**Kerosene railroad hand lantern, red**

**Who needs it and why**
- Train crews carry it at night, set it down, and swing it as a stop signal.
- They fill and clean it daily, in gloves and without tools.

**Volume and cost**
- 50,000 a year.
- Works cost: 12 dollars complete.

**Must take**
- Standard short globe, red: 83 mm tall (±1), 83 mm across its ends, 116 mm at its belly, 3 mm wall, 200 g.
- Standard flat wick, 15.9 x 1.6 mm.

**Size and mass**
- Stows upright in a locker cell 220 mm wide, 200 deep and 270 high.
- 1.2 kg at most, empty.

**Use**
- Burns 16 hours on one filling.
- Flame set from outside, with at least 8 mm of wick movement.
- Hand at least 100 mm above the hot top.
- Hangs plumb from the hand when carried, and can be held stiff for signalling.
- Swinging and jolts reach 2 g in any direction. Glass and tank stay in place.
- At flame height, no upright member hides more than 5 degrees of the light.
- A straight handrail pressed against any side doesn't touch the glass.
- Opens with one finger at 10 to 30 N: not by accident, not with a struggle.
- Globe and tank come out for cleaning and filling.

**Environment**
- Rain, soot, kerosene. Water that gets in must drain.
- Stays lit in a 10 m/s wind.
- Knocked over, it doesn't pour out fuel.

The designer's answer:

## What 16 hours and a 2 g swing ask for

I take 90 W for a flame on this wick, an estimate to be tested. Sixteen hours need 16 × 3,600 × 90 = 5.2 MJ, or 150 ml of kerosene at 34.5 MJ/l. I plan for 180 ml.

Full, the lantern weighs 1.02 + 0.18 × 0.8 = 1.16 kg. At 2 g the handle carries 23 N.

## Tank, glass and lid in one stack

| Question | Chosen | Alternative | Why it loses |
|---|---|---|---|
| Frame | six 3.8 mm wires | two side air tubes, about 22 mm wide | each hides 22/70 rad = 18°; the glass still needs a guard |
| Number of wires | six | four | a rail across two wires reaches 76 × cos 45° = 54 mm from the axis; the glass is at 58 |
| Tank removal | upward, after the globe | through the bottom | needs a second latch, which carries the tank |
| Handle | folding bail that locks | fixed handle | 240 + 100 mm is over the 270 mm cell |
| Holding the glass | spring in the lid | rigid lid | can't follow ±1 mm of glass height |
| Steel | tinned mild steel | stainless throughout | costs several times as much per kilogram, against a 12 dollar aim |

The globe's end is 77 mm inside. Its seat therefore has a 76.5 mm bore, and the tank that lifts through it is 72.3 mm over its seam. That leaves a 2.1 mm ring for air. The tank's 70 mm body must then be about 56 mm tall. It stands in a close well in the body cup.

## Holding glass that varies

A sliding holder in the lid centres the globe's rim with a 45° cone. The spring has 2.2 mm wire, a 43.8 mm mean diameter and three active coils: 70,000 × 2.2⁴ / (8 × 43.8³ × 3) = 0.81 N/mm. Compressed 21.5 mm, it gives 17 N. Globe, holder and full tank weigh about 0.55 kg together, so 2 g asks for 11 N.

The holder moves 1.5 mm out and 3 mm in, limited by a cross pin in its slots. The globe's recess is 3.6 mm deep, so a full-height globe can't jump out. One that is 1 mm short could rise 4 mm, and only the spring's force keeps it in; a slot stopping at 2 mm in would hold it, if the lid still shuts.

The lid turns on a straight length of the top ring. Opposite, a stainless strip hooks under the ring from outside, so a pull on the lid draws it tighter.

## A bail that hangs, folds and locks

The arms run 82 mm from the axis, just outside the guard ring at 78.3 mm. Long loops at their ends turn and slide in two ears. Raised and pushed down, each loop springs past a hook on the frame and catches under it. The hooks open opposite ways, so one lean can't free both. Locking takes an estimated 22 N for each loop.

Length is a compromise. From pivot to bow it is 208 mm, and the folded lantern is 179 mm deep. At 235 mm the bail would have to lean 39° to clear the floor, making the lantern 228 mm deep.

With 23 N at the middle of the bow, and no sideways support from the ears, each side carries 11.4 N at 87 mm: 11.4 × 87 / 3.86 = 257 MPa in 3.4 mm wire. That is an upper bound for a hanging lantern, but it is above mild steel's 235 MPa, so the bail is hard-drawn wire of S355 strength. Held stiff and jolted across its plane, it sees at least 11.4 × 126 / 3.86 = 372 MPa where the bow begins. That is over 355, so thicker or stronger wire must be drawn.

## Fuel that stays put, air that reaches the wick

Cotton wadding soaks up the fuel. The burner locks to the tank's collar in a sixth of a turn, under an edge sloping 7°, which pulls it down whatever the parts' scatter. A thread would need more turns.

Three star wheels drive the wick. Their shaft leaves through a notch in the cup's rim, under the globe. This stops the burner turning and keeps the tank down.

The flame burns 2.1 mg/s and needs about 31 mg/s of air, or 26,000 mm³/s. Seventy-six holes and the step's eight drains, all 2 mm, give 264 mm², so air enters at only 0.1 m/s. The chimney's 73 holes give 1,357 mm². Two baffles under the outlet turn gusts aside.

## Pieces and processes at 50,000 a year

| Pieces | Material | Process | What it asks |
|---|---|---|---|
| Uprights, three rings, ears | S235 wire, 3.8 mm; ears 3.4 | wire former, resistance weld, tin | inside bends of half a wire or more; wires touch at crossings |
| Bail | S355, 3.4 mm, zinc coated | wire former | loops closed after hooking in |
| Cup, seat, tank, brim, cap, holder | DC01: cup 0.61, tank 0.38, others 0.46 mm | draw, pierce, roll edges, tin | walls open to the mouth; holes after drawing |
| Chimney, baffles | DC01, 0.46 mm | pierce or blank flat, then form | holes clear of the seam |
| Burner sheet parts, star wheels | brass C260, 0.46 and 1.21 mm | press, blank | rounded corners; play before crimping |
| Raiser shaft | C45 wire, 2 mm | bend, stake | wheels go on first |
| Hinge strap, catch | S355, 1.52 mm; stainless 301, 0.51 mm | blank, form | rivets clear of the catch's leaf |
| Pin, spring | C10C; stainless 304 | cold head; coil | hollow pin tail |

Globe, wick, wadding and four 3 mm rivets are bought.

## Putting it together around the glass

1. Weld the frame and tin it; the seat is held under the cup's rolled rim.
2. Join brim, chimney and cap; rivet on the catch and the hinge strap.
3. Clinch the baffles into the holder, load spring and holder into the lid, and spin over the pin's tail.
4. Hook in the bail and close its loops. Curl the hinge strap round the top ring.
5. Seam, solder and leak-test the tank, then feed in the wadding.
6. Build the burner round its raiser, feed in the wick and twist it into the tank.
7. Open the lid, drop in tank and globe, and shut it.

## Check against the brief

| Target | Verdict |
|---|---|
| 12 dollars | Not costed, and to be priced before release; tinned mild steel, shared wire sizes and pressed sheet serve it |
| Globe and wick | Met for the sizes given: recess 84.6 mm, wick tube 16.5 x 2 mm, holder travel beyond ±1 mm; measure bought globes before cutting the seat's tool |
| Cell 220 x 200 x 270 mm | Met: 199 x 179 x 240 |
| 1.2 kg | Met: 1.02 kg |
| 16 hours | To be tested: the wadding keeps an estimated 170 ml, or 18 hours at 90 W |
| Wick movement 8 mm | Met: 10 mm |
| Hand room 100 mm | Missed with the bail pushed right down: 109 mm to the wire leaves 9 mm for the fingers under it. Locked and lifted, it is 123 mm. The hooks and the loops' stop must sit higher |
| Free and stiff handle | Hangs freely. Held stiff at 2 g, missed: at least 372 MPa against 355; stiffness to be tested with the new wire. Locked, it can still be pushed down 15 mm |
| Glass and tank held at 2 g | Not shown: 17 N cold against a steady 11 N leaves out the flue's heat on the spring and the loose tank's knock; both must be worked out |
| 5° of light hidden | Met: 3.8/74 rad = 3° for each wire |
| Handrail | Met: 8 mm from the glass |
| Opening at 10 to 30 N | Met: an estimated 16 N, and 12 N for the lightest catches. In 0.46 mm strip those would open at 9 N; 0.51 mm gives (0.51 / 0.46)³ × 9 = 12 N, for 11% more bending stress |
| Globe and tank come out | Met: the lid opens 123°; the globe clears the wire ends by 1.9 mm. No tools; gloved fingers have 18 mm round the glass's neck, to be tried |
| Water drains | Missed in part: eight drains in the step above the tank's well, and eight in the well's floor, which would keep its water if it were closed. These reach 34 mm from the axis, past the tank's flat bottom at 32.5 mm; a film can cling beside the tank until it is lifted out for filling. But about 6 ml can stand on the tank's sunken top, inside its seam, and nearly 2 ml in the burner's hollow shank; any more there runs through the star wheels' slots into the fuel. Both must be tipped out at each filling until the top is raised and the shank drained clear of the fuel |
| Wind of 10 m/s | To be tested, with the well's drains open; the 15.5 mm gap between the baffles is open straight above the flame |
| No fuel poured out | Missed with a full tank: 180 − 170 = 10 ml stays loose, and fuel the wadding hasn't taken up can seep through the wick tube, beside the flame, and burn someone. A stamp on the tank's top, POUR OFF LOOSE FUEL AFTER FILLING, isn't in the model yet and won't cure it: the tank must take no more than its wadding keeps, then be tested for spills |

Two more weak spots stay open. The tank stands loose, with 1 mm of rise before its shaft meets the globe; it needs a hold-down. The open lid's hinge strap bends at an estimated 8 to 10 N, though a standing lantern should tip at about 4 N; for one held fast, the strap must be stiffened.

design.py (build123d, millimetres) builds the pieces and their assembly, and ends with product, the parts list, where each made piece names the folder of its shop programs. Its other words: bodies: what moves as one, the first standing still; joins: how the copies of a body hold; joints: a tree, each at 0 in the pose drawn; after: joints that move first; holds_by: the pair that keeps a setting, or hand, or load; stops: copies that meet at the end of a range; couples: gears, screws, belts and cables; followers: pushed along until they touch; springs: their two ends; order: each copy with the way it comes from, and how far; show: about six seconds of the product at work; comes_out: pulls right out; slack: loose by nature, but captive; bends: pressed aside as the other moves; in_place: wound, tied or threaded where it sits; limbs: a latch, tab or flap that bends as part of its piece; yearly: how many are made in a year; spec: the ratings, loads, sizes and flows of such a product; turn: leaves its place by turning.

FILE: design.py
from math import cos, radians, sin, sqrt, tan

from build123d import *


def polar(r, angle, z, *radius):
    return r * cos(radians(angle)), r * sin(radians(angle)), z, *radius


# Wires (x, y, z) and sheet sections (r, z) are lists of corners; an inner corner ends in its bend radius.
# A section gives one face of the sheet: the metal lies to its left, or to its right if the gauge is negative.
# Rows of holes are (diameter, height, count, start in pitches).

# Stock
WIRE, BAIL_WIRE, SHAFT_D, PIN_D, RIVET_D = 3.8, 3.4, 2, 3, 3
T, CUP_T, FOUNT_T, STRAP_T, CATCH_T, WHEEL_T = 0.46, 0.61, 0.38, 1.52, 0.51, 1.21  # gauges
SEAM_GAP = 0.1  # between the ends of a ring or a rolled sheet, before they are welded
SLIP = 0.2  # play a side with which sheet pieces slip together; crimping takes it up

# Body cup; its rim is rolled over the edge of the seat
CUP_R, WELL_R, WELL_Z, STEP_Z, BEAD_Z = 45, 36, 11.5, 29, 52
RIM_R, RIM_Z, ROLL = 47.7, 74.5, 1.5
CUP_WELL = [(0, WELL_Z), (WELL_R, WELL_Z, 2.5), (WELL_R, STEP_Z, 1.5), (CUP_R, STEP_Z, 3)]
CUP_BEAD = [(CUP_R, BEAD_Z - 2.5, 1.5), (CUP_R + 1.5, BEAD_Z, 2.5), (CUP_R, BEAD_Z + 2.5, 1.5)]
CUP_MOUTH = [(CUP_R, RIM_Z, 0.6), (RIM_R, RIM_Z, ROLL)]
CUP = CUP_WELL + CUP_BEAD + CUP_MOUTH + [(RIM_R, RIM_Z + 2 * ROLL, ROLL), (CUP_R + 0.6, RIM_Z + 2 * ROLL)]
CUP_HOLES = [(2, 45.5, 38, 0.5), (2, 41.5, 38, 0)]
DRAIN_D, DRAIN_R, WELL_DRAIN_R, DRAINS = 2, 40, 33, 8  # rain drains in the step, and in the well's floor, past the fount's flat bottom
RAISER_ANGLE, SHAFT_Y, SHAFT_Z, NOTCH_W = 148, 5, 70, 4  # the raiser lies in a notch under the globe

# Rings
UPRIGHTS = range(0, 360, 60)
BUTT_D, BUTT_L = 4.8, 2  # the collar that a butt weld throws up
GUARD_R, GUARD_Z, GUARD_BUTT = 76.4, 98.5, 315
# The base ring lies low, and rises through the eye of each leg.
BASE_R, BASE_Z, FOOT_Z, HUMP, BASE_BUTT = 74.2, BUTT_D / 2, 1.5 * WIRE, 8, 270
HALF_ARC = (30 - HUMP) / 2
ARC_R = BASE_R / cos(radians(HALF_ARC))
SIXTH = [(ARC_R, HALF_ARC, BASE_Z, 65), (BASE_R, 30 - HUMP, BASE_Z, 6), (BASE_R, 28, FOOT_Z, 6),
         (BASE_R, 32, FOOT_Z, 6), (BASE_R, 30 + HUMP, BASE_Z, 6), (ARC_R, 60 - HALF_ARC, BASE_Z, 65)]
BASE_RING = [(BASE_R, SEAM_GAP / 2, BASE_Z), *(polar(r, a + b, z, bend) for a in UPRIGHTS for r, b, z, bend in SIXTH),
             (BASE_R, -SEAM_GAP / 2, BASE_Z)]
# The top ring has a straight for the hinge, and its butt weld is dressed flush under the hook of an upright
TOP_R, TOP_Z, HINGE_Y, TOP_BUTT = 64, 161.4, -66, 300
HINGE_X = 2 * (TOP_R + HINGE_Y * cos(radians(30)))
TOP_RING = [polar(TOP_R, TOP_BUTT, TOP_Z), *(polar(TOP_R / cos(radians(30)), TOP_BUTT + a + 30, TOP_Z, TOP_R) for a in UPRIGHTS[:-1]),
            (-HINGE_X, HINGE_Y, TOP_Z, 5), (HINGE_X, HINGE_Y, TOP_Z, 5), polar(TOP_R, TOP_BUTT - SEAM_GAP, TOP_Z)]

# Uprights: eye, leg, waist at the cup, kink at the guard ring, hook over the top ring
LEG_LEAN, KNEE, KINK, KINK_BEND = 7, 33, radians(12), 5
HEEL_R = BASE_R + WIRE * tan(radians(45 + LEG_LEAN / 2))
KINK_R = GUARD_R - WIRE - KINK_BEND * (1 / cos(KINK) - 1)  # wires stay round where they cross
LEG = [(BASE_R - WIRE + 2, 0, FOOT_Z + 3.6), (BASE_R - WIRE, 0, FOOT_Z + 1.6, WIRE), (BASE_R - WIRE, 0, WIRE / 2, WIRE),
       (HEEL_R, 0, WIRE / 2, WIRE), (HEEL_R - KNEE * tan(radians(LEG_LEAN)), 0, WIRE / 2 + KNEE, 45),
       (CUP_R + WIRE / 2, 0, 57, 7), (CUP_R + WIRE / 2, 0, 67.5, 7), (KINK_R + 14.5 * tan(KINK), 0, GUARD_Z - 14.5, 13),
       (KINK_R, 0, GUARD_Z, KINK_BEND), (KINK_R + 11 * tan(KINK), 0, GUARD_Z + 11, 20)]
UPRIGHT = LEG + [(73, 0, 128, 100), (TOP_R + WIRE, 0, TOP_Z - 3, 20), (TOP_R + WIRE, 0, TOP_Z + WIRE, WIRE),
                 (TOP_R - 1.4, 0, TOP_Z + WIRE, WIRE), (TOP_R - 2.9, 0, TOP_Z + WIRE - 1.25)]  # ends clear of the globe's way out

# Side uprights: a loop over the ear, then the hook that locks the raised bail.
# The two hooks open opposite ways, so that no lean of the bail frees both loops.
EAR_Z, TOUCH = 153, (WIRE + BAIL_WIRE) / 2
LOOP_R, LOOP_Y, ARM_Z, HOOK_R, HOOK_FOOT, HOOK_TOP = 71.3, 7.4, 146, 85.5, 137.5, 160
CROWN_R, TIP_Y, TIP_L = 4.2, TOUCH + 0.05, 5.5
SHANK_Y = TIP_Y - 2 * CROWN_R
SIDE_UPRIGHT = LEG + [(74.5, 0, 122, 40), (LOOP_R, -LOOP_Y, 148, 15),
                      (LOOP_R, -LOOP_Y, EAR_Z + TOUCH, WIRE), (LOOP_R, LOOP_Y, EAR_Z + TOUCH, WIRE),
                      (LOOP_R, LOOP_Y, ARM_Z, 4), (HOOK_R, LOOP_Y, ARM_Z, 4), (HOOK_R, LOOP_Y, HOOK_FOOT, 4),
                      (HOOK_R, SHANK_Y, HOOK_FOOT, 4), (HOOK_R, SHANK_Y, HOOK_TOP, CROWN_R), (HOOK_R, TIP_Y, HOOK_TOP, CROWN_R),
                      (HOOK_R, TIP_Y, HOOK_TOP - TIP_L)]

# Ear: a narrow, parallel hairpin that leans outward; its slot guides the bail's loop, and its tails pass under the upright's loop and the top ring
EAR_R, EAR_TOP, EAR_BEND, TAIL_Y, TAIL = 87, 190.5, 4.4, LOOP_Y - WIRE, radians(35)
TAIL_R, TAIL_Z = sqrt(TOP_R ** 2 - TAIL_Y ** 2) - TOUCH * sin(TAIL), TOP_Z - TOUCH * cos(TAIL)
EAR_HALF = [(TAIL_R - cos(TAIL), TAIL_Y, TAIL_Z + sin(TAIL)), (TAIL_R + (TAIL_Z - EAR_Z) / tan(TAIL), TAIL_Y, EAR_Z, 5),
            (74.3, TAIL_Y, EAR_Z, 3.5), (78.3, EAR_BEND, 170, 20), (EAR_R, EAR_BEND, EAR_TOP, EAR_BEND)]
EAR = EAR_HALF + [(x, -y, *rest) for x, y, *rest in EAR_HALF[::-1]]

# Bail, from its pivot down; let go, it hangs on the ears' rear wires, with its bow just off the floor.
# Each loop has a tail, a straight outer leg, a round head and an S-curved inner leg, whose waist lets the head be sprung out past the hook.
BAIL_Z, BAIL_R, BAIL_DROP, BAIL_LEAN = 186, 82, 208, 28.5
LOOP_TOP, LOOP_BEND, LOOP_L = 0.8, 5.1, 52
BAIL_HALF = [(BAIL_R + 2.3, 0, -LOOP_L), (99, 0, 2 - LOOP_L, 4), (85.2, 0, LOOP_TOP, LOOP_BEND), (74.6, 0, LOOP_TOP, LOOP_BEND),
             (78.4, 0, -22, 10), (75.7, 0, -33, 7), (BAIL_R, 0, -44, 10), (BAIL_R, 0, -BAIL_DROP, BAIL_R)]
BAIL = BAIL_HALF + [(-x, *rest) for x, *rest in BAIL_HALF[::-1]]

# Globe: the standard 3 1/4 in short globe
GLOBE_Z, GLOBE_H, GLOBE_R, GLOBE_BOW = 72, 83, 58, 48
NECK_R, GLASS, GLASS_EDGE = 41.5, 3, 1.2

# Globe seat: a skirt round the fount, a ledge and a recess for the globe's neck
SEAT_BORE, SEAT_FOOT, RECESS_R = 38.7, 63, NECK_R + 0.8 + T
SEAT = [(SEAT_BORE, SEAT_FOOT), (SEAT_BORE, GLOBE_Z - T, 0.9), (RECESS_R, GLOBE_Z - T, 1.4), (RECESS_R, RIM_Z + CUP_T, 1),
        (RIM_R - CUP_T, RIM_Z + CUP_T, ROLL - CUP_T), (RIM_R - CUP_T, RIM_Z + ROLL + 0.1)]
SEAT_HOLES = [(2.5, 66, 24, 0)]

# The raiser shaft lies on the burner's plate, and the plate on the fount's collar
BEARING_D = SHAFT_D + 0.2
PLATE_Z = SHAFT_Z - BEARING_D / 2 - T

# Fount: closed by a soldered double seam; it holds 180 ml below its collar
FOUNT_R, FOUNT_Z, SEAM_Z, SEAM_H, PANEL_Z, FOLD = 35, WELL_Z + CUP_T, 67.5, 2.6, 65.3, FOUNT_T / 2
COLLAR_R, COLLAR_H, LAND_R = 11.6, 5, 18
FOUNT_DRAWN = [(0, FOUNT_Z), (FOUNT_R, FOUNT_Z, 2.5)]
FOUNT = FOUNT_DRAWN + [(FOUNT_R, SEAM_Z, FOLD), (FOUNT_R + FOUNT_T, SEAM_Z, FOLD), (FOUNT_R + FOUNT_T, SEAM_Z - SEAM_H)]
FOUNT_TOP_DRAWN = [(COLLAR_R + FOUNT_T, PLATE_Z - COLLAR_H), (COLLAR_R + FOUNT_T, PLATE_Z - FOUNT_T, 0.8), (LAND_R, PLATE_Z - FOUNT_T, 1.5),
                   (LAND_R + 3.5, PANEL_Z, 2), (FOUNT_R - FOUNT_T, PANEL_Z, 1.2), (FOUNT_R - FOUNT_T, SEAM_Z + FOUNT_T, 3 * FOLD)]
FOUNT_TOP = FOUNT_TOP_DRAWN + [(FOUNT_R + 2 * FOUNT_T, SEAM_Z + FOUNT_T, 3 * FOLD), (FOUNT_R + 2 * FOUNT_T, SEAM_Z - SEAM_H, FOLD),
                               (FOUNT_R + FOUNT_T, SEAM_Z - SEAM_H, FOLD), (FOUNT_R + FOUNT_T, SEAM_Z - 0.8)]
# Cotton wadding fills it and soaks up all but an estimated 10 ml of a full tank, which can still slosh and pour out; the wick lies folded against it.
# It comes as a loose rope, and is fed in through the collar and packed round a rod once the seam is soldered and tested
WAD_BORE, WAD_R, WAD_Z, WAD_STEP = 10, FOUNT_R - FOUNT_T, FOUNT_Z + FOUNT_T, 58
WADDING = [(WAD_BORE, WAD_Z), (WAD_R, WAD_Z, 2.5), (WAD_R, PANEL_Z, 1.5), (COLLAR_R + 2, PANEL_Z, 1.5), (COLLAR_R + 2, WAD_STEP, 1.5), (WAD_BORE, WAD_STEP)]

# Bayonet: two lugs on the burner's shank drop through gates in the collar, and a sixth of a turn wedges them under its sloping edge.
# That draws the plate down on the collar, whatever the sizes' scatter, and the fount is lifted by its burner
SHANK_R, LUG_R, LUG_H, RAMP_Z, RAMP, BAYONET = COLLAR_R - 0.15, 2.5, 1, PLATE_Z - 4.6, radians(7), 60
GATE_R, GATE_W, LUG_X = SHANK_R + LUG_H + 0.3, 4.8, SHANK_R + LUG_H - LUG_R
RAMP_RISE = COLLAR_R * (1 - cos(radians(BAYONET))) * tan(RAMP)
LUG_Z = RAMP_Z + COLLAR_R * tan(RAMP) - RAMP_RISE - sqrt(LUG_R ** 2 - (COLLAR_R - LUG_X) ** 2) / cos(RAMP)
RAMP_CUT = [(0, RAMP_Z), (-GATE_R, RAMP_Z + GATE_R * tan(RAMP)), (-GATE_R, RAMP_Z - 1), (GATE_R, RAMP_Z - 1), (GATE_R, RAMP_Z + GATE_R * tan(RAMP))]

# Burner for the standard 5/8 in flat wick; the fount breathes through the slack of the wick in its tube
WICK_W, WICK_T, WICK_TOP, WICK_TRAVEL = 15.9, 1.6, 105, 5
WICK = [(0, 0, WICK_TOP), (0, 0, 23, 1.4), (0, -2.8, 23, 1.4), (0, -2.8, 51, 1.4), (0, -5.6, 51, 1.4),
        (0, -5.6, 18.5, 5.6), (0, 5.6, 18.5, 5.6), (0, 5.6, 44)]
TUBE_W, TUBE_GAP, TUBE_Z, TUBE_TOP = WICK_W + 0.6, WICK_T + 0.4, 57.5, 103
TUBE_OUTSIDE = TUBE_W + 2 * T, TUBE_GAP + 2 * T
TUBE_SLOT = TUBE_OUTSIDE[0] + 0.2, TUBE_OUTSIDE[1] + 0.1  # the tube slips through plate and shell; solder fills the plate's gap
SHANK_Z, PLATE_R, DRUM_R, DRUM_Z = 59.2, 24, 22.2, 84
BURNER_PLATE = [(0, SHANK_Z), (SHANK_R, SHANK_Z, 1.4), (SHANK_R, PLATE_Z, 1), (PLATE_R, PLATE_Z)]
BURNER_SHELL_DRAWN = [(0, DRUM_Z - T), (DRUM_R, DRUM_Z - T, 1.5), (DRUM_R, PLATE_Z + T, 1)]
BURNER_SHELL = BURNER_SHELL_DRAWN + [(PLATE_R, PLATE_Z + T, 0.1), (PLATE_R, PLATE_Z, 0.1), (PLATE_R - 1.2, PLATE_Z)]
VENT_D, VENT_PITCH = 1.6, 3.4
PLATE_VENTS = [polar(20, angle, 0)[:2] for angle in range(5, 360, 10)]

# Flame guard: an oblong head with upright sides, which shields the flame's root and leads air up to it.
# A tab at each end passes a slot in the shell's top and is clinched
SHIELD_L, SHIELD_W, SHIELD_BEND, SHIELD_TAB_W, SHIELD_TAB_L = 25, 11, 1.2, 4, 3
SHIELD_X = (SHIELD_L - T) / 2
SHIELD_TAB = [(SHIELD_X, DRUM_Z + T), (SHIELD_X, DRUM_Z - 1.5 * T, T), (SHIELD_X + SHIELD_TAB_L, DRUM_Z - 1.5 * T)]
SHIELD_SLOT = T + 0.2, SHIELD_TAB_W + 0.4
# The shell's top has a row of holes on each side of the wick tube inside the guard, and a field of them round it
SHELL_VENTS = [(i * VENT_PITCH, way * y) for way in (-1, 1) for y, n in ((3.4, 3), (7.6, 5), (11, 4), (14.4, 3), (17.8, 1)) for i in range(-n, n + 1)]

# Wick raiser: three star wheels bite the wick through slots in its tube. They are staked on their shaft in an open die, which spreads it
# into the keyways of their bores; the shaft is then laid on the plate, and two notches in the shell close over it as bearings
WHEEL_R, WHEEL_ROOT, TEETH, TOOTH_R, WHEEL_PITCH = 5, 3.7, 12, 0.3, 4
WHEEL_BORE, KEYWAYS, WHEEL_SLOT = SHAFT_D + 0.05, (1, 2.7), (WHEEL_T + 0.8, 2 * WHEEL_R)
WHEELS_X, FLAT = (-WHEEL_PITCH, 0, WHEEL_PITCH), (WHEEL_PITCH - WHEEL_T, 1.2, KEYWAYS[1])
STAR = [polar(WHEEL_ROOT if k % 2 else WHEEL_R + 0.35, k * 180 / TEETH, 0)[:2] for k in range(2 * TEETH)]
EYE_X, EYE_R, EYE_H = 56.5, 3.4, 7.6
RAISER = [(-PLATE_R - 1, 0, 0), (EYE_X + EYE_R, 0, 0, EYE_R), (EYE_X + EYE_R, 0, EYE_H, EYE_R),
          (EYE_X - EYE_R, 0, EYE_H, EYE_R), (EYE_X - EYE_R, 0, SHAFT_D + 0.2)]

# Chimney and cap
CHIMNEY_R, CHIMNEY_Z, CHIMNEY_BEAD_Z, FLANGE_Z, CAP_Z = 39.5, 182.5, 204, 224, 239.5
CHIMNEY = [(CHIMNEY_R, CHIMNEY_Z), (CHIMNEY_R, CHIMNEY_BEAD_Z - 2.4, 1.2), (CHIMNEY_R + 1.4, CHIMNEY_BEAD_Z, 2.4),
           (CHIMNEY_R, CHIMNEY_BEAD_Z + 2.4, 1.2), (CHIMNEY_R, FLANGE_Z, 0.3), (CHIMNEY_R + 1, FLANGE_Z)]
CHIMNEY_HOLES = [(4.5, 220, 25, 0), (5.5, 214.5, 25, 0.5), (4.5, 209, 25, 0)]
CAP_DRAWN = [(0, CAP_Z), (17.5, CAP_Z, 17), (25, 232.8, 2), (31.5, 231, 18), (37.5, 226, 2), (CHIMNEY_R + 1, FLANGE_Z + 1.6, 1.1)]
CAP = CAP_DRAWN + [(CHIMNEY_R + 1, FLANGE_Z - 1.1, 1), (CHIMNEY_R + 0.1, FLANGE_Z - 1.3)]

# Brim: three steps and a curled edge
BRIM_R, BRIM_Z, CURL = 73.6, 161.2, 1.2
BRIM_NECK = [(CHIMNEY_R + 0.35, CHIMNEY_BEAD_Z - 0.9), (CHIMNEY_R - T, CHIMNEY_BEAD_Z - 2.27, 1.7)]  # expanded into the chimney and its bead
BRIM_DRAWN = [(CHIMNEY_R - T, 180.5, 1.8), (49, 180, 13), (55.5, 173.5, 7), (63.5, 171.5, 9), (67, 168, 3), (71, 166.5, 3),
              (71.5, BRIM_Z + CURL, 0.8), (BRIM_R, BRIM_Z + CURL, CURL)]
BRIM_CURL = [(BRIM_R, BRIM_Z - CURL, CURL), (BRIM_R - 2 * CURL, BRIM_Z - CURL, CURL), (BRIM_R - 2 * CURL, BRIM_Z + 0.2)]
BRIM = BRIM_NECK + BRIM_DRAWN + BRIM_CURL
# The hinge's pad is a ramp across the steps, with soft flanks: it grows out of the top step and rolls down into the rim
HINGE_PAD = Plane(Pos(0, -62.5, 171.7) * Rot(X=25))
PAD_W, PAD_TOP, PAD_FOOT, PAD_BOW, PAD_CORNER = 29, 13, 8.2, 54, 4  # its flat, up and down from the rivets, and the radii of its outline
PAD_DEPTH, PAD_FLANK, PAD_BLEND, PAD_REACH = 3.2, 45, 2.5, 71.1
CATCH_PAD = Plane(Rot(Z=180) * Pos(0, -60.5, 173) * Rot(X=28))
HINGE_RIVET_X, CATCH_RIVET_X = 9.1, 12  # a rivet set of 7.5 passes beside the catch's leaf
RIVET_EDGE, RIVET_HOLE, RIVET_HEAD = 4.7, RIVET_D + 0.1, (2.65, 1.8)
RIVETS = [pad.location * Pos(way * x, 0) for pad, x in ((HINGE_PAD, HINGE_RIVET_X), (CATCH_PAD, CATCH_RIVET_X)) for way in (-1, 1)]
# Flat embosses: the plane of the top; its width, length and corner radius; the depth of the walls
EMBOSSES = [(CATCH_PAD, 34.5, 17, 4, 4), (Plane(HINGE_PAD.location * Pos(0, -4.3, 0.4)), 12, 6, 0.8, 1)]
# The hump on the left arches over the middle step: its centre, and its radii along and across
ARCH, ARCH_R, ARCH_ROUND = Pos(-56.5, 0, 168.5), 5, 2.5


def under_pad(pad, along, depth):
    return tuple(pad.from_local_coords((0, along, -T - depth)))[1:]


# Hinge strap and spring catch: the middle of the strip (y, z), with two wings for the rivets
STRAP_W, CATCH_W, WING_L, WING_R, TIP_R = 24, 16, 9.2, 1.5, 5
KNUCKLE = WIRE / 2 + 0.15 + STRAP_T / 2
STRAP = [under_pad(HINGE_PAD, WING_L / 2, STRAP_T / 2), (*under_pad(HINGE_PAD, -6.2, STRAP_T / 2), 3),
         (HINGE_Y - KNUCKLE, TOP_Z + 1.5, KNUCKLE), (HINGE_Y - KNUCKLE, TOP_Z - KNUCKLE, KNUCKLE),
         (HINGE_Y + KNUCKLE, TOP_Z - KNUCKLE, KNUCKLE), (HINGE_Y + KNUCKLE, TOP_Z + KNUCKLE, KNUCKLE), (HINGE_Y - 0.2, TOP_Z + KNUCKLE)]
# The catch hooks under the top ring from outside, so that a pull on the lid draws it tighter; a finger pulls its tip outward.
# Its knee lies close over the ring, and has room to rise under the brim until the hook is free
CATCH_BEND, CATCH_Y, CATCH_OPEN = 2.1, TOP_R + 2.5, 16
CATCH = [under_pad(CATCH_PAD, -WING_L / 2, CATCH_T / 2), *((*under_pad(CATCH_PAD, 7.5, depth), CATCH_BEND) for depth in (CATCH_T / 2, 5.3)),
         (CATCH_Y, TOP_Z + 2.2, CATCH_BEND), (CATCH_Y, TOP_Z - 1.23, CATCH_BEND), (TOP_R - 2.3, TOP_Z - 3.43, CATCH_BEND), (TOP_R + 5.7, TOP_Z - 15)]

# Globe holder: a skirt with a curled lip and four dimples
SKIRT_R, LIP_Z, LIP = 47.5, 146, 0.9
DIMPLES, DIMPLE_Z, DIMPLE_START, DIMPLE_R, DIMPLE_L, DIMPLE_DEPTH = 4, 151, 18, 2, 7, 0.8
# A 45 degree cone in its shoulder bears on the globe's rim and centres it; its sleeve slides in the lid, and its flue centres the spring
SHOULDER_Z, SLEEVE_R, HOLDER_TOP, FLUE_R = 153.7, 38, 206, 20
CONE_APEX = GLOBE_Z + GLOBE_H + NECK_R - 2 * GLASS_EDGE + (GLASS_EDGE + T) * sqrt(2)
HOLDER_DRAWN = [(FLUE_R, HOLDER_TOP + 2.5), (FLUE_R, HOLDER_TOP, 1), (SLEEVE_R, HOLDER_TOP, 2), (SLEEVE_R, CONE_APEX - SLEEVE_R, 1.5),
                (CONE_APEX - SHOULDER_Z, SHOULDER_Z, 1), (SKIRT_R, SHOULDER_Z, 1.4)]
HOLDER = HOLDER_DRAWN + [(SKIRT_R, LIP_Z, LIP), (SKIRT_R + 2 * LIP, LIP_Z, LIP), (SKIRT_R + 2 * LIP, LIP_Z + 2 * LIP, LIP),
                         (SKIRT_R + 0.5, LIP_Z + 2 * LIP)]
HOLDER_HOLES = [(2, 162, 30, 0)]
SPRING_D, SPRING_WIRE, SPRING_COILS, SPRING_FIT, SPRING_FREE = 46, 2.2, 3, 28.5, 50  # 17 N on the globe

# Retainer pin: a semi-tubular rivet, whose thin tail is spun over with too little force to bow the shank
PIN_Z, HEAD_R, HEAD_H = 193, 3.5, 1.2
HOLLOW_R, HOLLOW_Z, TAIL_HEAD_R, TAIL_T = 1.1, CHIMNEY_R - 1, 2.4, 0.35
PIN_HOLE, PIN_WINDOW = PIN_D + 0.2, 7  # the chimney alone locates the pin, which passes freely through the brim's neck

PIN_HEADED = [(0, -CHIMNEY_R - HEAD_H), (HEAD_R, -CHIMNEY_R - HEAD_H, 0.9), (HEAD_R, -CHIMNEY_R, 0.2), (PIN_D / 2, -CHIMNEY_R, 0.1)]
PIN_HOLLOW = [(HOLLOW_R, HOLLOW_Z, 0.4), (0, HOLLOW_Z)]
PIN = PIN_HEADED + [(PIN_D / 2, CHIMNEY_R, 0.1), (TAIL_HEAD_R, CHIMNEY_R, 0.1), (TAIL_HEAD_R, CHIMNEY_R + TAIL_T, 0.2),
                    (HOLLOW_R, CHIMNEY_R + TAIL_T, 0.5)] + PIN_HOLLOW

# The pin's slots limit the holder: out, its lip swings 0.5 clear of the glass; in, the globe can't leave its recess
HOLDER_OUT, HOLDER_IN = 1.5, 3
PIN_SLOT_Z, PIN_SLOT = PIN_Z + (HOLDER_OUT - HOLDER_IN) / 2, (PIN_D + 0.4, PIN_D + HOLDER_OUT + HOLDER_IN)

# Wind baffles: their upright top edge butts under the holder's top; at each end two tabs pass a close slot and are clinched opposite ways
BAFFLE_Y, BAFFLE_LEAN, BAFFLE_L, BAFFLE_H, BAFFLE_KNEE = 8, radians(30), 66, 14, HOLDER_TOP - 3.5
TAB_X, TAB_W, TAB_L, TAB_PITCH = 27.5, 3, 3.5, 4
TAB_SLOT = TAB_PITCH + TAB_W + 0.4, T + 0.2
BAFFLE = [(BAFFLE_Y + BAFFLE_H * sin(BAFFLE_LEAN), BAFFLE_KNEE - BAFFLE_H * cos(BAFFLE_LEAN)), (BAFFLE_Y, BAFFLE_KNEE, 1), (BAFFLE_Y, HOLDER_TOP - T)]
TABS = [[BAFFLE[-1], (BAFFLE_Y, HOLDER_TOP + T / 2, T), (BAFFLE_Y + way * TAB_L, HOLDER_TOP + T / 2)] for way in (1, -1)]


def path(corners):
    """Straights through the corners, joined by arcs."""
    points = [Vector(c[:3]) for c in corners]
    with BuildLine() as line:
        at = points[0]
        for a, b, c, (*_, radius) in zip(points, points[1:], points[2:], corners[1:]):
            into, out = (b - a).normalized(), (c - b).normalized()
            reach = radius * tan(radians(into.get_angle(out)) / 2)
            assert (b - into * reach - at).dot(into) > -1e-4, f"no room for the bend at {b}"
            if (b - into * reach - at).length > 1e-4:
                at = Line(at, b - into * reach) @ 1
            at = TangentArc(at, b + out * reach, tangent=into) @ 1
        Line(at, points[-1])
    return line.wire()


def flat_path(corners):
    return path([(x, y, 0, *radius) for x, y, *radius in corners])


def beside(corners, gauge):
    """The corners of a section's other face."""
    points = [Vector(c[:2]) for c in corners]
    left = [(b - a).normalized().rotate(Axis.Z, 90) for a, b in zip(points, points[1:])]
    moved = []
    for point, a, b, corner in zip(points, left[:1] + left, left + left[-1:], corners):
        x, y, _ = point + (a + b) * gauge / (1 + a.dot(b))
        moved.append((x, y, *[r - gauge * (1 if a.cross(b).Z > 0 else -1) for r in corner[2:]]))
    return moved


def section(corners, gauge):
    """The cut face of a sheet."""
    one, other = flat_path(corners), flat_path(beside(corners, gauge))
    with BuildSketch() as cut:
        with BuildLine():
            add([one, other])
            Line(one @ 0, other @ 0)
            Line(one @ 1, other @ 1)
        make_face()
    return cut.sketch


def shell(corners, gauge):
    with BuildPart() as part:
        with BuildSketch(Plane.XZ):
            add(section(corners, gauge))
        revolve()
    return part.part


def turned(corners, *back):
    """A solid of revolution: along the corners, and home through the points of back."""
    line = flat_path(corners)
    with BuildPart() as part:
        with BuildSketch(Plane.XZ):
            with BuildLine():
                add(line)
                Polyline(line @ 1, *back, line @ 0)
            make_face()
        revolve()
    return part.part


def strip(middle, gauge, width):
    with BuildPart() as part:
        with BuildSketch(Plane.YZ):
            add(section(beside(middle, -gauge / 2), gauge))
        extrude(amount=width / 2, both=True)
    return part.part


def wire(corners, d):
    line = path(corners)
    with BuildPart() as part:
        with BuildSketch(Plane(line @ 0, z_dir=line % 0)):
            Circle(d / 2)
        sweep(path=line)
    return part.part


def row_holes(rows):
    """Diameter, angle and height of each hole round a wall."""
    return [(d, (k + start) * 360 / count, z) for d, z, count, start in rows for k in range(count)]


def pierce(holes, r):
    """Cuts these holes through the wall of the piece that is being built."""
    for size in {d for d, _, _ in holes}:
        with Locations([Rot(Z=angle) * Pos(r, 0, z) * Rot(Y=90) for d, angle, z in holes if d == size]):
            Cylinder(size / 2, 3, mode=Mode.SUBTRACT)


def butt_weld(place, d):
    """Closes the ring that is being built."""
    with Locations(place * Rot(X=90)):
        Cylinder(d / 2, BUTT_L)


def pin_holes(d):
    return [(d, angle, PIN_Z) for angle in (0, 180)]


def make_upright(corners=UPRIGHT):
    return wire(corners, WIRE)


def make_side_upright(corners=SIDE_UPRIGHT):
    return wire(corners, WIRE)


def make_base_ring():
    with BuildPart() as part:
        add(wire(BASE_RING, WIRE))
        butt_weld(Pos(BASE_R, 0, BASE_Z), BUTT_D)
    return part.part


def make_guard_ring():
    with BuildPart() as part:
        Torus(GUARD_R, WIRE / 2)
        butt_weld(Pos(GUARD_R, 0, 0), BUTT_D)
    return part.part


def make_top_ring():
    with BuildPart() as part:
        add(wire(TOP_RING, WIRE))
        butt_weld(Rot(Z=TOP_BUTT) * Pos(TOP_R, 0, TOP_Z), WIRE - 0.1)
    return part.part


def make_ear():
    return wire(EAR, BAIL_WIRE)


def make_bail(corners=BAIL):
    return wire(corners, BAIL_WIRE)


def shaft_notch():
    with BuildPart() as part:
        with BuildSketch(Plane.YZ):
            with Locations((SHAFT_Y, SHAFT_Z + 10)):
                SlotCenterToCenter(20, NOTCH_W, rotation=90)
        extrude(amount=RIM_R + 1)
    return part.part


def make_cup(corners=CUP):
    with BuildPart() as part:
        add(shell(corners, CUP_T))
        pierce(row_holes(CUP_HOLES), CUP_R)
        with Locations((0, 0, STEP_Z)), PolarLocations(DRAIN_R, DRAINS):
            Cylinder(DRAIN_D / 2, 3, mode=Mode.SUBTRACT)
        with Locations((0, 0, WELL_Z)), PolarLocations(WELL_DRAIN_R, DRAINS):
            Cylinder(DRAIN_D / 2, 3, mode=Mode.SUBTRACT)
        add(shaft_notch(), mode=Mode.SUBTRACT)
    return part.part


def make_seat():
    with BuildPart() as part:
        add(shell(SEAT, T))
        pierce(row_holes(SEAT_HOLES), SEAT_BORE)
        add(shaft_notch(), mode=Mode.SUBTRACT)
    return part.part


def make_globe():
    with BuildPart() as part:
        with BuildSketch(Plane.XZ):
            Rectangle(NECK_R, GLOBE_H, align=Align.MIN)
            with Locations((GLOBE_R - GLOBE_BOW, GLOBE_H / 2)):
                Circle(GLOBE_BOW)
                Circle(GLOBE_BOW - GLASS, mode=Mode.SUBTRACT)
            with Locations((NECK_R - GLASS, GLOBE_H / 2)):
                Rectangle(2 * GLOBE_R, 2 * GLOBE_H, align=(Align.MAX, Align.CENTER), mode=Mode.SUBTRACT)
        revolve()
        rims = part.edges().group_by(Axis.Z)
        fillet(rims[0] + rims[-1], GLASS_EDGE)
    return part.part


def make_fount(corners=FOUNT):
    return shell(corners, FOUNT_T)


def make_fount_top(corners=FOUNT_TOP):
    with BuildPart() as part:
        add(shell(corners, FOUNT_T))
        with Locations((0, 0, PLATE_Z)):
            Box(2 * GATE_R, GATE_W, 3 * COLLAR_H, mode=Mode.SUBTRACT)
        with BuildSketch(Plane.XZ):
            Polygon(RAMP_CUT, align=None)
        extrude(amount=GATE_R, both=True, mode=Mode.SUBTRACT)
    return part.part


def make_wadding():
    return turned(WADDING)


def perforated(corners, vents):
    with BuildPart() as part:
        add(shell(corners, T))
        with BuildSketch():
            SlotOverall(*TUBE_SLOT)
            with Locations(vents):
                Circle(VENT_D / 2)
        extrude(amount=TUBE_TOP, mode=Mode.SUBTRACT)
    return part.part


def make_burner_plate(lugged=True):
    with BuildPart() as part:
        add(perforated(BURNER_PLATE, PLATE_VENTS))
        if lugged:
            for place in (Rot(Z=angle) * Pos(LUG_X, 0, LUG_Z) for angle in (-BAYONET, 180 - BAYONET)):
                add(place * Solid.make_sphere(LUG_R) - Solid.make_cylinder(SHANK_R - T / 2, PLATE_Z))
                add(place * Solid.make_sphere(LUG_R - T), mode=Mode.SUBTRACT)
    return part.part


def make_burner_shell(corners=BURNER_SHELL):
    with BuildPart() as part:
        add(perforated(corners, SHELL_VENTS))
        with BuildSketch(Plane.YZ):
            with Locations((SHAFT_Y, SHAFT_Z - 5)):
                SlotCenterToCenter(10, BEARING_D, rotation=90)
        extrude(amount=2 * PLATE_R, both=True, mode=Mode.SUBTRACT)
        with Locations((0, 0, DRUM_Z)), GridLocations(2 * SHIELD_X, 0, 2, 1):
            Box(*SHIELD_SLOT, 3, mode=Mode.SUBTRACT)
    return part.part


def make_flame_guard(tab=SHIELD_TAB):
    with BuildPart() as part:
        with BuildSketch(Plane.XY.offset(DRUM_Z)):
            RectangleRounded(SHIELD_L, SHIELD_W, SHIELD_BEND)
            RectangleRounded(SHIELD_L - 2 * T, SHIELD_W - 2 * T, SHIELD_BEND - T, mode=Mode.SUBTRACT)
            Rectangle(SEAM_GAP, SHIELD_W, align=(Align.CENTER, Align.MAX), mode=Mode.SUBTRACT)
        extrude(amount=TUBE_TOP - DRUM_Z)
        with PolarLocations(0, 2, 90):
            add(strip(tab, T, SHIELD_TAB_W))
    return part.part


def make_wick_tube():
    with BuildPart() as part:
        with BuildSketch(Plane.XY.offset(TUBE_Z)):
            SlotOverall(*TUBE_OUTSIDE)
            SlotOverall(TUBE_W, TUBE_GAP, mode=Mode.SUBTRACT)
            Rectangle(SEAM_GAP, TUBE_W, align=(Align.CENTER, Align.MAX), mode=Mode.SUBTRACT)
        extrude(amount=TUBE_TOP - TUBE_Z)
        with BuildSketch(Plane.XZ):
            with Locations([(x, SHAFT_Z) for x in WHEELS_X]):
                SlotOverall(*WHEEL_SLOT[::-1], rotation=90)
        extrude(amount=-TUBE_GAP, mode=Mode.SUBTRACT)
    return part.part


def make_raiser_shaft(staked=True):
    with BuildPart() as part:
        add(wire(RAISER, SHAFT_D))
        if staked:
            with GridLocations(WHEEL_PITCH, 0, len(WHEELS_X) + 1, 1):
                Box(FLAT[0], 2 * SHAFT_D, 2 * SHAFT_D, mode=Mode.SUBTRACT)
                Box(*FLAT)
            with BuildSketch(Plane.YZ):
                SlotOverall(*KEYWAYS[::-1], rotation=90)
            extrude(amount=WHEEL_PITCH + WHEEL_T, both=True)
    return part.part


def make_star_wheel():
    with BuildPart() as part:
        with BuildSketch() as star:
            Polygon(STAR, align=None)
            fillet(star.vertices(), TOOTH_R)
            Circle(WHEEL_BORE / 2, mode=Mode.SUBTRACT)
            SlotOverall(*KEYWAYS[::-1], mode=Mode.SUBTRACT)
        extrude(amount=WHEEL_T)
    return part.part


def make_wick():
    with BuildPart() as part:
        with BuildSketch(Plane.XY.offset(WICK_TOP)):
            SlotOverall(WICK_W, WICK_T)
        sweep(path=path(WICK))
    return part.part


def hinge_pad(sink):
    inset = sink * tan(radians(45 - PAD_FLANK / 2))
    with BuildPart() as part:
        with BuildSketch(HINGE_PAD.offset(-sink)) as top:
            with Locations((0, PAD_TOP - inset)):
                Rectangle(PAD_W - 2 * inset, PAD_W, align=(Align.CENTER, Align.MAX))
            with Locations((0, PAD_BOW - PAD_FOOT)):
                Circle(PAD_BOW - inset, mode=Mode.INTERSECT)
            fillet(top.vertices(), PAD_CORNER - inset)
        extrude(amount=sink - PAD_DEPTH, taper=-PAD_FLANK)
        fillet(part.faces().filter_by(HINGE_PAD).sort_by(Axis.Z)[-1].edges(), PAD_BLEND - sink)
        Cylinder(PAD_REACH - sink, 2 * CAP_Z, mode=Mode.INTERSECT)
    return part.part


def embosses(sink):
    """The brim's embosses as solids, their faces moved in by sink."""
    with BuildPart() as part:
        add(hinge_pad(sink))
        for plane, width, length, corner, depth in EMBOSSES:
            with BuildSketch(plane.offset(-sink)):
                RectangleRounded(width - 1.2 * sink, length - 1.2 * sink, corner - 0.6 * sink)
            extrude(amount=-depth, taper=-30)
        with BuildSketch(Plane(ARCH * Rot(Y=-10))):
            with Locations((-ARCH_R, 0)):
                Circle(ARCH_ROUND - sink)
        revolve(axis=Axis(ARCH.position, (0, 1, 0)), revolution_arc=120)
    return part.part


def make_brim(corners=BRIM):
    steps = beside(BRIM, -T / 2)[len(BRIM_NECK):-len(BRIM_CURL) - 1]
    underneath = turned(steps, (steps[-1][0], TOP_Z), (0, TOP_Z), (0, steps[0][1]))
    with BuildPart() as part:
        add(shell(corners, -T))
        add(embosses(0) - underneath)
        add(embosses(T), mode=Mode.SUBTRACT)
        with Locations(RIVETS):
            Cylinder(RIVET_HOLE / 2, 4, mode=Mode.SUBTRACT)
        pierce(pin_holes(PIN_WINDOW), CHIMNEY_R - T)
    return part.part


def chimney_holes():
    """Vents and pin holes, by their angle from the welded seam at the back."""
    return [hole for hole in row_holes(CHIMNEY_HOLES) if hole[1]] + [(d, angle + 90, z) for d, angle, z in pin_holes(PIN_HOLE)]


def make_chimney(corners=CHIMNEY):
    with BuildPart() as part:
        add(shell(corners, T))
        pierce([(d, angle + 90, z) for d, angle, z in chimney_holes()], CHIMNEY_R)
        with Locations((0, CHIMNEY_R, CHIMNEY_Z)):
            Box(SEAM_GAP, 5, 2 * (CAP_Z - CHIMNEY_Z), mode=Mode.SUBTRACT)
    return part.part


def make_cap(corners=CAP):
    return shell(corners, T)


def winged(middle, gauge, width, pad, rivet_x):
    with BuildPart() as part:
        add(strip(middle, gauge, width))
        with BuildSketch(pad.offset(-T)):
            RectangleRounded(2 * (rivet_x + RIVET_EDGE), WING_L, WING_R)
        extrude(amount=-gauge)
        with Locations(pad), GridLocations(2 * rivet_x, 0, 2, 1):
            Cylinder(RIVET_HOLE / 2, 5, mode=Mode.SUBTRACT)
    return part.part


def make_hinge_strap(middle=STRAP):
    return winged(middle, STRAP_T, STRAP_W, HINGE_PAD, HINGE_RIVET_X)


def make_catch():
    with BuildPart() as part:
        add(winged(CATCH, CATCH_T, CATCH_W, CATCH_PAD, CATCH_RIVET_X))
        fillet(part.faces().sort_by(Axis.Z)[0].edges().sort_by(SortBy.LENGTH)[:2], TIP_R)
    return part.part


def make_rivet(grip):
    r, h = RIVET_HEAD
    dome = (r * r + h * h) / (2 * h)
    with BuildPart() as part:
        with BuildSketch(Plane.XZ):
            with BuildLine():
                RadiusArc((0, h), (r, 0), dome)
                Polyline((r, 0), (RIVET_D / 2, 0), (RIVET_D / 2, -grip), (r, -grip))
                RadiusArc((r, -grip), (0, -grip - h), dome)
                Line((0, -grip - h), (0, h))
            make_face()
        revolve()
    return part.part


def dimples(grown):
    with BuildPart() as part:
        with Locations((0, 0, DIMPLE_Z)), PolarLocations(SKIRT_R + DIMPLE_R - DIMPLE_DEPTH, DIMPLES, DIMPLE_START):
            Cylinder(DIMPLE_R + grown, DIMPLE_L + 2 * grown, rotation=(90, 0, 0))
        fillet(part.edges().filter_by(GeomType.CIRCLE), DIMPLE_R + grown - 0.1)
    return part.part

def make_holder(corners=HOLDER, dimpled=True):
    with BuildPart() as part:
        add(shell(corners, -T))
        if dimpled:
            add(dimples(T) & shell([(0, LIP_Z), (SKIRT_R - T / 2, LIP_Z)], SHOULDER_Z - LIP_Z - 2 * T))
            add(dimples(0), mode=Mode.SUBTRACT)
        pierce(row_holes(HOLDER_HOLES), SLEEVE_R)
        with BuildSketch(Plane.YZ):
            with Locations((0, PIN_SLOT_Z)):
                SlotOverall(*PIN_SLOT[::-1], rotation=90)
        extrude(amount=SKIRT_R, both=True, mode=Mode.SUBTRACT)
        with Locations((0, 0, HOLDER_TOP)), GridLocations(2 * TAB_X, 2 * BAFFLE_Y, 2, 2):
            Box(*TAB_SLOT, 3, mode=Mode.SUBTRACT)
    return part.part


def make_baffle(tabs=TABS):
    with BuildPart() as part:
        add(strip(BAFFLE, T, BAFFLE_L))
        for tab, way in zip(tabs, (-1, 1)):
            with GridLocations(2 * TAB_X + way * TAB_PITCH, 0, 2, 1):
                add(strip(tab, T, TAB_W))
    return part.part

def make_spring():
    with BuildPart() as part:
        with BuildSketch():
            Circle(SPRING_D / 2)
            Circle(SPRING_D / 2 - SPRING_WIRE, mode=Mode.SUBTRACT)
        extrude(amount=SPRING_FIT)
    return part.part


def make_pin(corners=PIN):
    return turned(corners)


if __name__ == "__main__":
    upright, side_upright, ear, wheel, baffle = make_upright(), make_side_upright(), make_ear(), make_star_wheel(), make_baffle()
    hinge_rivet, catch_rivet = make_rivet(T + STRAP_T), make_rivet(T + CATCH_T)
    to_notch = Rot(Z=RAISER_ANGLE)
    assembly = Compound(children=[
        to_notch * make_cup(),  # Cup-1
        to_notch * make_seat(),  # Seat-1
        *[Rot(Z=a) * upright for a in UPRIGHTS if a % 180],  # Upright
        *[Rot(Z=a) * side_upright for a in (0, 180)],  # Side upright
        *[Rot(Z=a) * ear for a in (0, 180)],  # Ear
        Rot(Z=BASE_BUTT) * make_base_ring(),  # Base ring-1
        Pos(Z=GUARD_Z) * Rot(Z=GUARD_BUTT) * make_guard_ring(),  # Guard ring-1
        Location() * make_top_ring(),  # Top ring-1
        Pos(Z=BAIL_Z) * Rot(X=BAIL_LEAN) * make_bail(),  # Bail-1
        Pos(Z=GLOBE_Z) * make_globe(),  # Globe-1
        to_notch * make_fount(),  # Fount-1
        to_notch * make_fount_top(),  # Fount top-1
        to_notch * make_wadding(),  # Wadding-1
        to_notch * make_burner_plate(),  # Burner plate-1
        to_notch * make_burner_shell(),  # Burner shell-1
        to_notch * make_flame_guard(),  # Flame guard-1
        to_notch * make_wick_tube(),  # Wick tube-1
        to_notch * Pos(0, SHAFT_Y, SHAFT_Z) * make_raiser_shaft(),  # Raiser shaft-1
        *[to_notch * Pos(x - WHEEL_T / 2, SHAFT_Y, SHAFT_Z) * Rot(Y=90) * wheel for x in WHEELS_X],  # Star wheel
        to_notch * make_wick(),  # Wick-1
        Location() * make_brim(),  # Brim-1
        Location() * make_chimney(),  # Chimney-1
        Location() * make_cap(),  # Cap-1
        Location() * make_hinge_strap(),  # Hinge strap-1
        Location() * make_catch(),  # Catch-1
        *[place * hinge_rivet for place in RIVETS[:2]],  # Hinge rivet
        *[place * catch_rivet for place in RIVETS[2:]],  # Catch rivet
        Location() * make_holder(),  # Holder-1
        *[Rot(Z=a) * baffle for a in (0, 180)],  # Baffle
        Pos(Z=HOLDER_TOP) * make_spring(),  # Spring-1
        Pos(Z=PIN_Z) * Rot(Y=90) * make_pin(),  # Pin-1
    ])


def made(name, material, finish="tin", **more):
    return {name: {"folder": name.lower().replace(" ", "_"), "material": material, "finish": finish, **more}}


def copies(name, count):
    return [f"{name}-{k + 1}" for k in range(count)]


def put(name, way, travel, **more):
    return {"put": name if isinstance(name, list) else [name], "from": way, "travel": travel, **more}


def tilted(r, angle, z, by):
    return {"at": polar(r, angle, z), "axis": polar(1, angle - 90, 0), "angle": by}


ROD, SHEET, BRASS = "mild steel S235", "steel DC01", "brass C260"
UP, DOWN, ALONG_SHAFT = (0, 0, 1), (0, 0, -1), polar(1, RAISER_ANGLE, 0)
HINGE = {"at": (0, HINGE_Y, TOP_Z), "axis": (1, 0, 0)}
PIVOT = {"at": (0, 0, BAIL_Z), "axis": (1, 0, 0)}
LID_OPEN, GLOBE_OUT, FOUNT_OUT = 123.4, 260, 170
BAIL_UP, BAIL_DOWN = 180 - BAIL_LEAN, 43.7
product = {
    "name": "Railroad hand lantern",
    "yearly": 50000,
    # Seams, tabs and wire ends are set after fitting; beads, dimples, lugs, the rings' butt welds and the curls of brim and holder are made before
    "pieces": {
        **made("Upright", ROD, set=True), **made("Side upright", ROD, set=True), **made("Ear", ROD),
        **made("Base ring", ROD), **made("Guard ring", ROD), **made("Top ring", ROD),
        **made("Bail", "structural steel S355", "zinc steel", set=True, flexible=True),  # springy, hard-drawn wire
        **made("Cup", SHEET, set=True), **made("Seat", SHEET), **made("Fount", SHEET, set=True), **made("Fount top", SHEET, set=True),
        **made("Burner plate", BRASS, "brass"), **made("Burner shell", BRASS, "brass", set=True), **made("Wick tube", BRASS, "brass"),
        **made("Flame guard", BRASS, "brass", set=True),
        **made("Raiser shaft", "steel C45", set=True), **made("Star wheel", BRASS, "brass"),  # the shaft is hard-drawn wire
        **made("Brim", SHEET, set=True), **made("Chimney", SHEET, set=True), **made("Cap", SHEET, set=True),
        **made("Hinge strap", "structural steel S355", set=True), **made("Catch", "stainless spring steel 301", "stainless steel", flexible=True),
        **made("Holder", SHEET), **made("Baffle", SHEET, set=True), **made("Pin", "cold-heading steel C10C", set=True),
        **made("Spring", "stainless steel 304", "stainless steel"),
        "Globe": {"bought": "short lantern globe 3 1/4 in, heat-resisting red glass", "material": "glass", "finish": "#b01030 glass", "grams": 200},
        "Wick": {"bought": "flat cotton wick 5/8 x 7 in", "material": "fabric", "finish": "white fabric", "grams": 2},
        "Wadding": {"bought": "absorbent cotton wadding in a loose rope, 12 g", "material": "fabric", "finish": "white fabric", "grams": 12},
        "Hinge rivet": {"bought": f"RIVET {RIVET_D}x{T + STRAP_T:.2f}"},
        "Catch rivet": {"bought": f"RIVET {RIVET_D}x{T + CATCH_T:.2f}"}},
    "bodies": {
        "frame": ["Cup-1"],
        "lid": ["Brim-1", "Chimney-1", "Cap-1", "Hinge strap-1", "Catch-1", "Pin-1", "Spring-1", *copies("Hinge rivet", 2), *copies("Catch rivet", 2)],
        "holder": ["Holder-1", *copies("Baffle", 2)],
        "bail": ["Bail-1"],
        "globe": ["Globe-1"],
        "fount": ["Fount-1", "Fount top-1", "Wadding-1"],
        "burner": ["Burner plate-1", "Burner shell-1", "Flame guard-1", "Wick tube-1"],
        "raiser": ["Raiser shaft-1", *copies("Star wheel", 3)],
        "wick": ["Wick-1"]},
    "joins": [
        # The frame is resistance welded, wire across wire and wire on sheet, then tinned.
        *[[leg, other, "weld"] for leg in copies("Upright", 4) + copies("Side upright", 2) for other in ("Cup-1", "Base ring-1", "Guard ring-1")],
        *[[name, "Top ring-1", "weld"] for name in copies("Upright", 4) + copies("Ear", 2)],
        *[[*pair, "weld"] for pair in zip(copies("Ear", 2), copies("Side upright", 2))],
        ["Cup-1", "Seat-1", "crimp"], ["Brim-1", "Chimney-1", "crimp"], ["Cap-1", "Chimney-1", "crimp"], ["Pin-1", "Chimney-1", "stake"],
        *[[name, "Holder-1", "stake"] for name in copies("Baffle", 2)],
        ["Fount top-1", "Fount-1", "crimp"], ["Fount top-1", "Fount-1", "solder"],
        ["Burner shell-1", "Burner plate-1", "crimp"], ["Flame guard-1", "Burner shell-1", "stake"], ["Wick tube-1", "Burner plate-1", "solder"],
        *[["Raiser shaft-1", name, "stake"] for name in copies("Star wheel", 3)]],
    "limbs": [{"name": "catch", "of": "Catch-1", "box": [[-9, 55.5, 140], [9, 75, 169.9]], "at": [0, 53, 172.5], "axis": [1, 0, 0], "range": [0, CATCH_OPEN]}],
    # The bail's long arms are springs. The ears' tops press them 7 mm outward (2 N) while the lantern hangs.
    # To lock it, one loop at a time: the head is sprung 7 mm outward and leaned 15 degrees toward the hook's tip (22 N, 170 MPa),
    # rides down over the crown and the tip, and at 34 mm down snaps back under them. The inner leg then lies in the ear's slot, and the bail stands rigid.
    "bends": [["Bail-1", name] for name in copies("Ear", 2) + copies("Side upright", 2)],
    "joints": [
        {"name": "lid", "type": "hinge", "on": "frame", "moves": "lid", **HINGE, "range": [0, LID_OPEN], "after": {"catch": CATCH_OPEN}, "holds_by": "hand"},
        {"name": "holder", "type": "slide", "on": "lid", "moves": "holder", "at": (0, 0, PIN_Z), "axis": UP, "range": [-HOLDER_OUT, HOLDER_IN]},
        # The bail swings over the top, from behind the frame to in front of it; raised, it is pushed down the ears to lock
        {"name": "bail", "type": "turn-slide", "on": "frame", "moves": "bail", "at": PIVOT["at"], "axis": UP, "about": PIVOT["axis"],
         "range": {"turn": [0, 2 * BAIL_UP], "slide": [-BAIL_DOWN, 0]}, "after": {"bail.turn": BAIL_UP}, "slack": True, "holds_by": "posed"},
        # Globe and fount are lifted right out by hand; with the lid shut, the globe over the raiser shaft keeps the fount in its well
        {"name": "globe", "type": "slide", "on": "frame", "moves": "globe", "at": (0, 0, GLOBE_Z), "axis": UP, "range": [0, GLOBE_OUT],
         "after": {"lid": LID_OPEN}, "comes_out": True, "holds_by": "hand"},
        {"name": "fount", "type": "slide", "on": "frame", "moves": "fount", "at": (0, 0, FOUNT_Z), "axis": UP, "range": [0, FOUNT_OUT],
         "after": {"lid": LID_OPEN, "globe": GLOBE_OUT}, "comes_out": True, "holds_by": "hand"},
        {"name": "burner", "type": "screw", "on": "fount", "moves": "burner", "at": (0, 0, PLATE_Z), "axis": UP, "pitch": RAMP_RISE * 360 / BAYONET,
         "range": [0, BAYONET], "after": {"lid": LID_OPEN, "globe": GLOBE_OUT, "fount": FOUNT_OUT}, "comes_out": True, "holds_by": ["Burner plate-1", "Fount top-1"]},
        # The raiser turns without end and feeds the limp wick on as it burns; the ranges are those of the flame's setting
        {"name": "raiser", "type": "hinge", "on": "burner", "moves": "raiser", "at": polar(SHAFT_Y, RAISER_ANGLE + 90, SHAFT_Z), "axis": ALONG_SHAFT,
         "range": [-60, 60], "holds_by": ["Star wheel-2", "Wick-1"]},
        {"name": "wick", "type": "slide", "on": "burner", "moves": "wick", "at": (0, 0, SHAFT_Z), "axis": UP, "range": [-WICK_TRAVEL, WICK_TRAVEL]}],
    "stops": [{"joint": "lid", "at": LID_OPEN, "between": ["Brim-1", "Top ring-1"]},
              {"joint": "globe", "at": 0, "between": ["Globe-1", "Seat-1"]},
              {"joint": "fount", "at": 0, "between": ["Fount-1", "Cup-1"]},
              {"joint": "burner", "at": 0, "between": ["Burner plate-1", "Fount top-1"]},
              {"joint": "bail.slide", "at": -BAIL_DOWN, "between": ["Bail-1", "Ear-1"]},
              *[{"joint": "holder", "at": end, "between": ["Holder-1", "Pin-1"]} for end in (-HOLDER_OUT, HOLDER_IN)]],
    "couples": [{"follows": "wick", "drive": "raiser", "between": ["Wick-1", "Star wheel-2"], "friction": True}],
    "followers": [{"joint": "holder", "between": ["Holder-1", "Globe-1"], "toward": -1}],
    "springs": [{"copy": "Spring-1", "from": ["holder", (0, 0, HOLDER_TOP)], "to": ["lid", (0, 0, HOLDER_TOP + SPRING_FIT)]}],
    # In the works the lid is hinged on first, and opened to drop in fount and globe
    "order": [
        {"put": ["Cup-1"]}, put("Guard ring-1", UP, 30),
        *[{"group": f"side {k}", "steps": [{"put": [f"Side upright-{k}"]},
                                           put(f"Ear-{k}", polar(0.5, angle, 1), 50, turn=tilted(LOOP_R, angle, EAR_Z + TOUCH, 120))]}
          for k, angle in ((1, 0), (2, 180))],
        *[{"put": [leg], "turn": tilted(GUARD_R, angle, GUARD_Z, 25), "path": [polar(-2, angle, 0), polar(-70, angle, 130), (0, 0, 100)]}
          for leg, angle in zip([*copies("Upright", 4), "@side 1", "@side 2"], (60, 120, 240, 300, 0, 180))],
        put("Base ring-1", DOWN, 30), put("Top ring-1", UP, 40), put("Seat-1", UP, 140),
        {"put": ["Bail-1"], "turn": {**PIVOT, "angle": 90 - BAIL_LEAN}, "path": [(0, -55, 0), (0, 0, 30)]},
        {"group": "burner", "steps": [
            {"put": ["Burner plate-1"]}, put("Wick tube-1", UP, 40),
            {"group": "raiser", "steps": [{"put": ["Raiser shaft-1"]}, *[put(name, polar(-1, RAISER_ANGLE, 0), 35) for name in copies("Star wheel", 3)[::-1]]]},
            {"put": ["@raiser"], "path": [(0, 0, 1), polar(2, RAISER_ANGLE + 90, 3), (0, 0, 40)]},
            {"group": "head", "steps": [{"put": ["Burner shell-1"]}, put("Flame guard-1", UP, 10)]},
            put("@head", UP, 40), {"put": ["Wick-1"], "in_place": "threaded"}]},
        {"group": "fount", "steps": [
            {"put": ["Fount-1"]}, put("Fount top-1", UP, 20), {"put": ["Wadding-1"], "in_place": "threaded"},
            put("@burner", UP, 60, turn={"at": (0, 0, 0), "axis": UP, "angle": BAYONET})]},
        put("@fount", UP, 200), put("Globe-1", UP, 140),
        {"group": "holder", "steps": [{"put": ["Holder-1"]}, *[put(name, DOWN, 70) for name in copies("Baffle", 2)]]},
        {"group": "lid", "steps": [
            {"put": ["Brim-1"]}, put("Chimney-1", UP, 40), put("Cap-1", UP, 20),
            put("Catch-1", DOWN, 30), put(copies("Catch rivet", 2), CATCH_PAD.z_dir, 10),
            put("Hinge strap-1", DOWN, 30), put(copies("Hinge rivet", 2), HINGE_PAD.z_dir, 10),
            put("Spring-1", DOWN, 90), put("@holder", DOWN, 70), put("Pin-1", (-1, 0, 0), 90)]},
        put("@lid", (0, -1, 1), 60, turn={**HINGE, "angle": 45})],
    "show": [{"move": {"catch": CATCH_OPEN}, "seconds": 0.3}, {"move": {"lid": LID_OPEN}, "seconds": 1},
             {"move": {"globe": 110}, "seconds": 0.7}, {"move": {"raiser": -45}, "seconds": 0.6}, {"light": True, "seconds": 0.4},
             {"move": {"globe": 0}, "seconds": 0.7}, {"move": {"lid": 0}, "seconds": 1}, {"move": {"catch": 0}, "seconds": 0.2},
             {"move": {"bail.turn": 20, "bail.slide": -4}, "seconds": 0.3}, {"move": {"bail.turn": BAIL_UP, "bail.slide": -19}, "seconds": 0.9},
             {"move": {"bail.slide": -BAIL_DOWN}, "seconds": 0.5}],
    "spec": {"size": [199, 179, 240], "grams": 1020, "hot": {"Wick-1": 250}}}  # the wick's tip; the 90 W flame above it is hotter
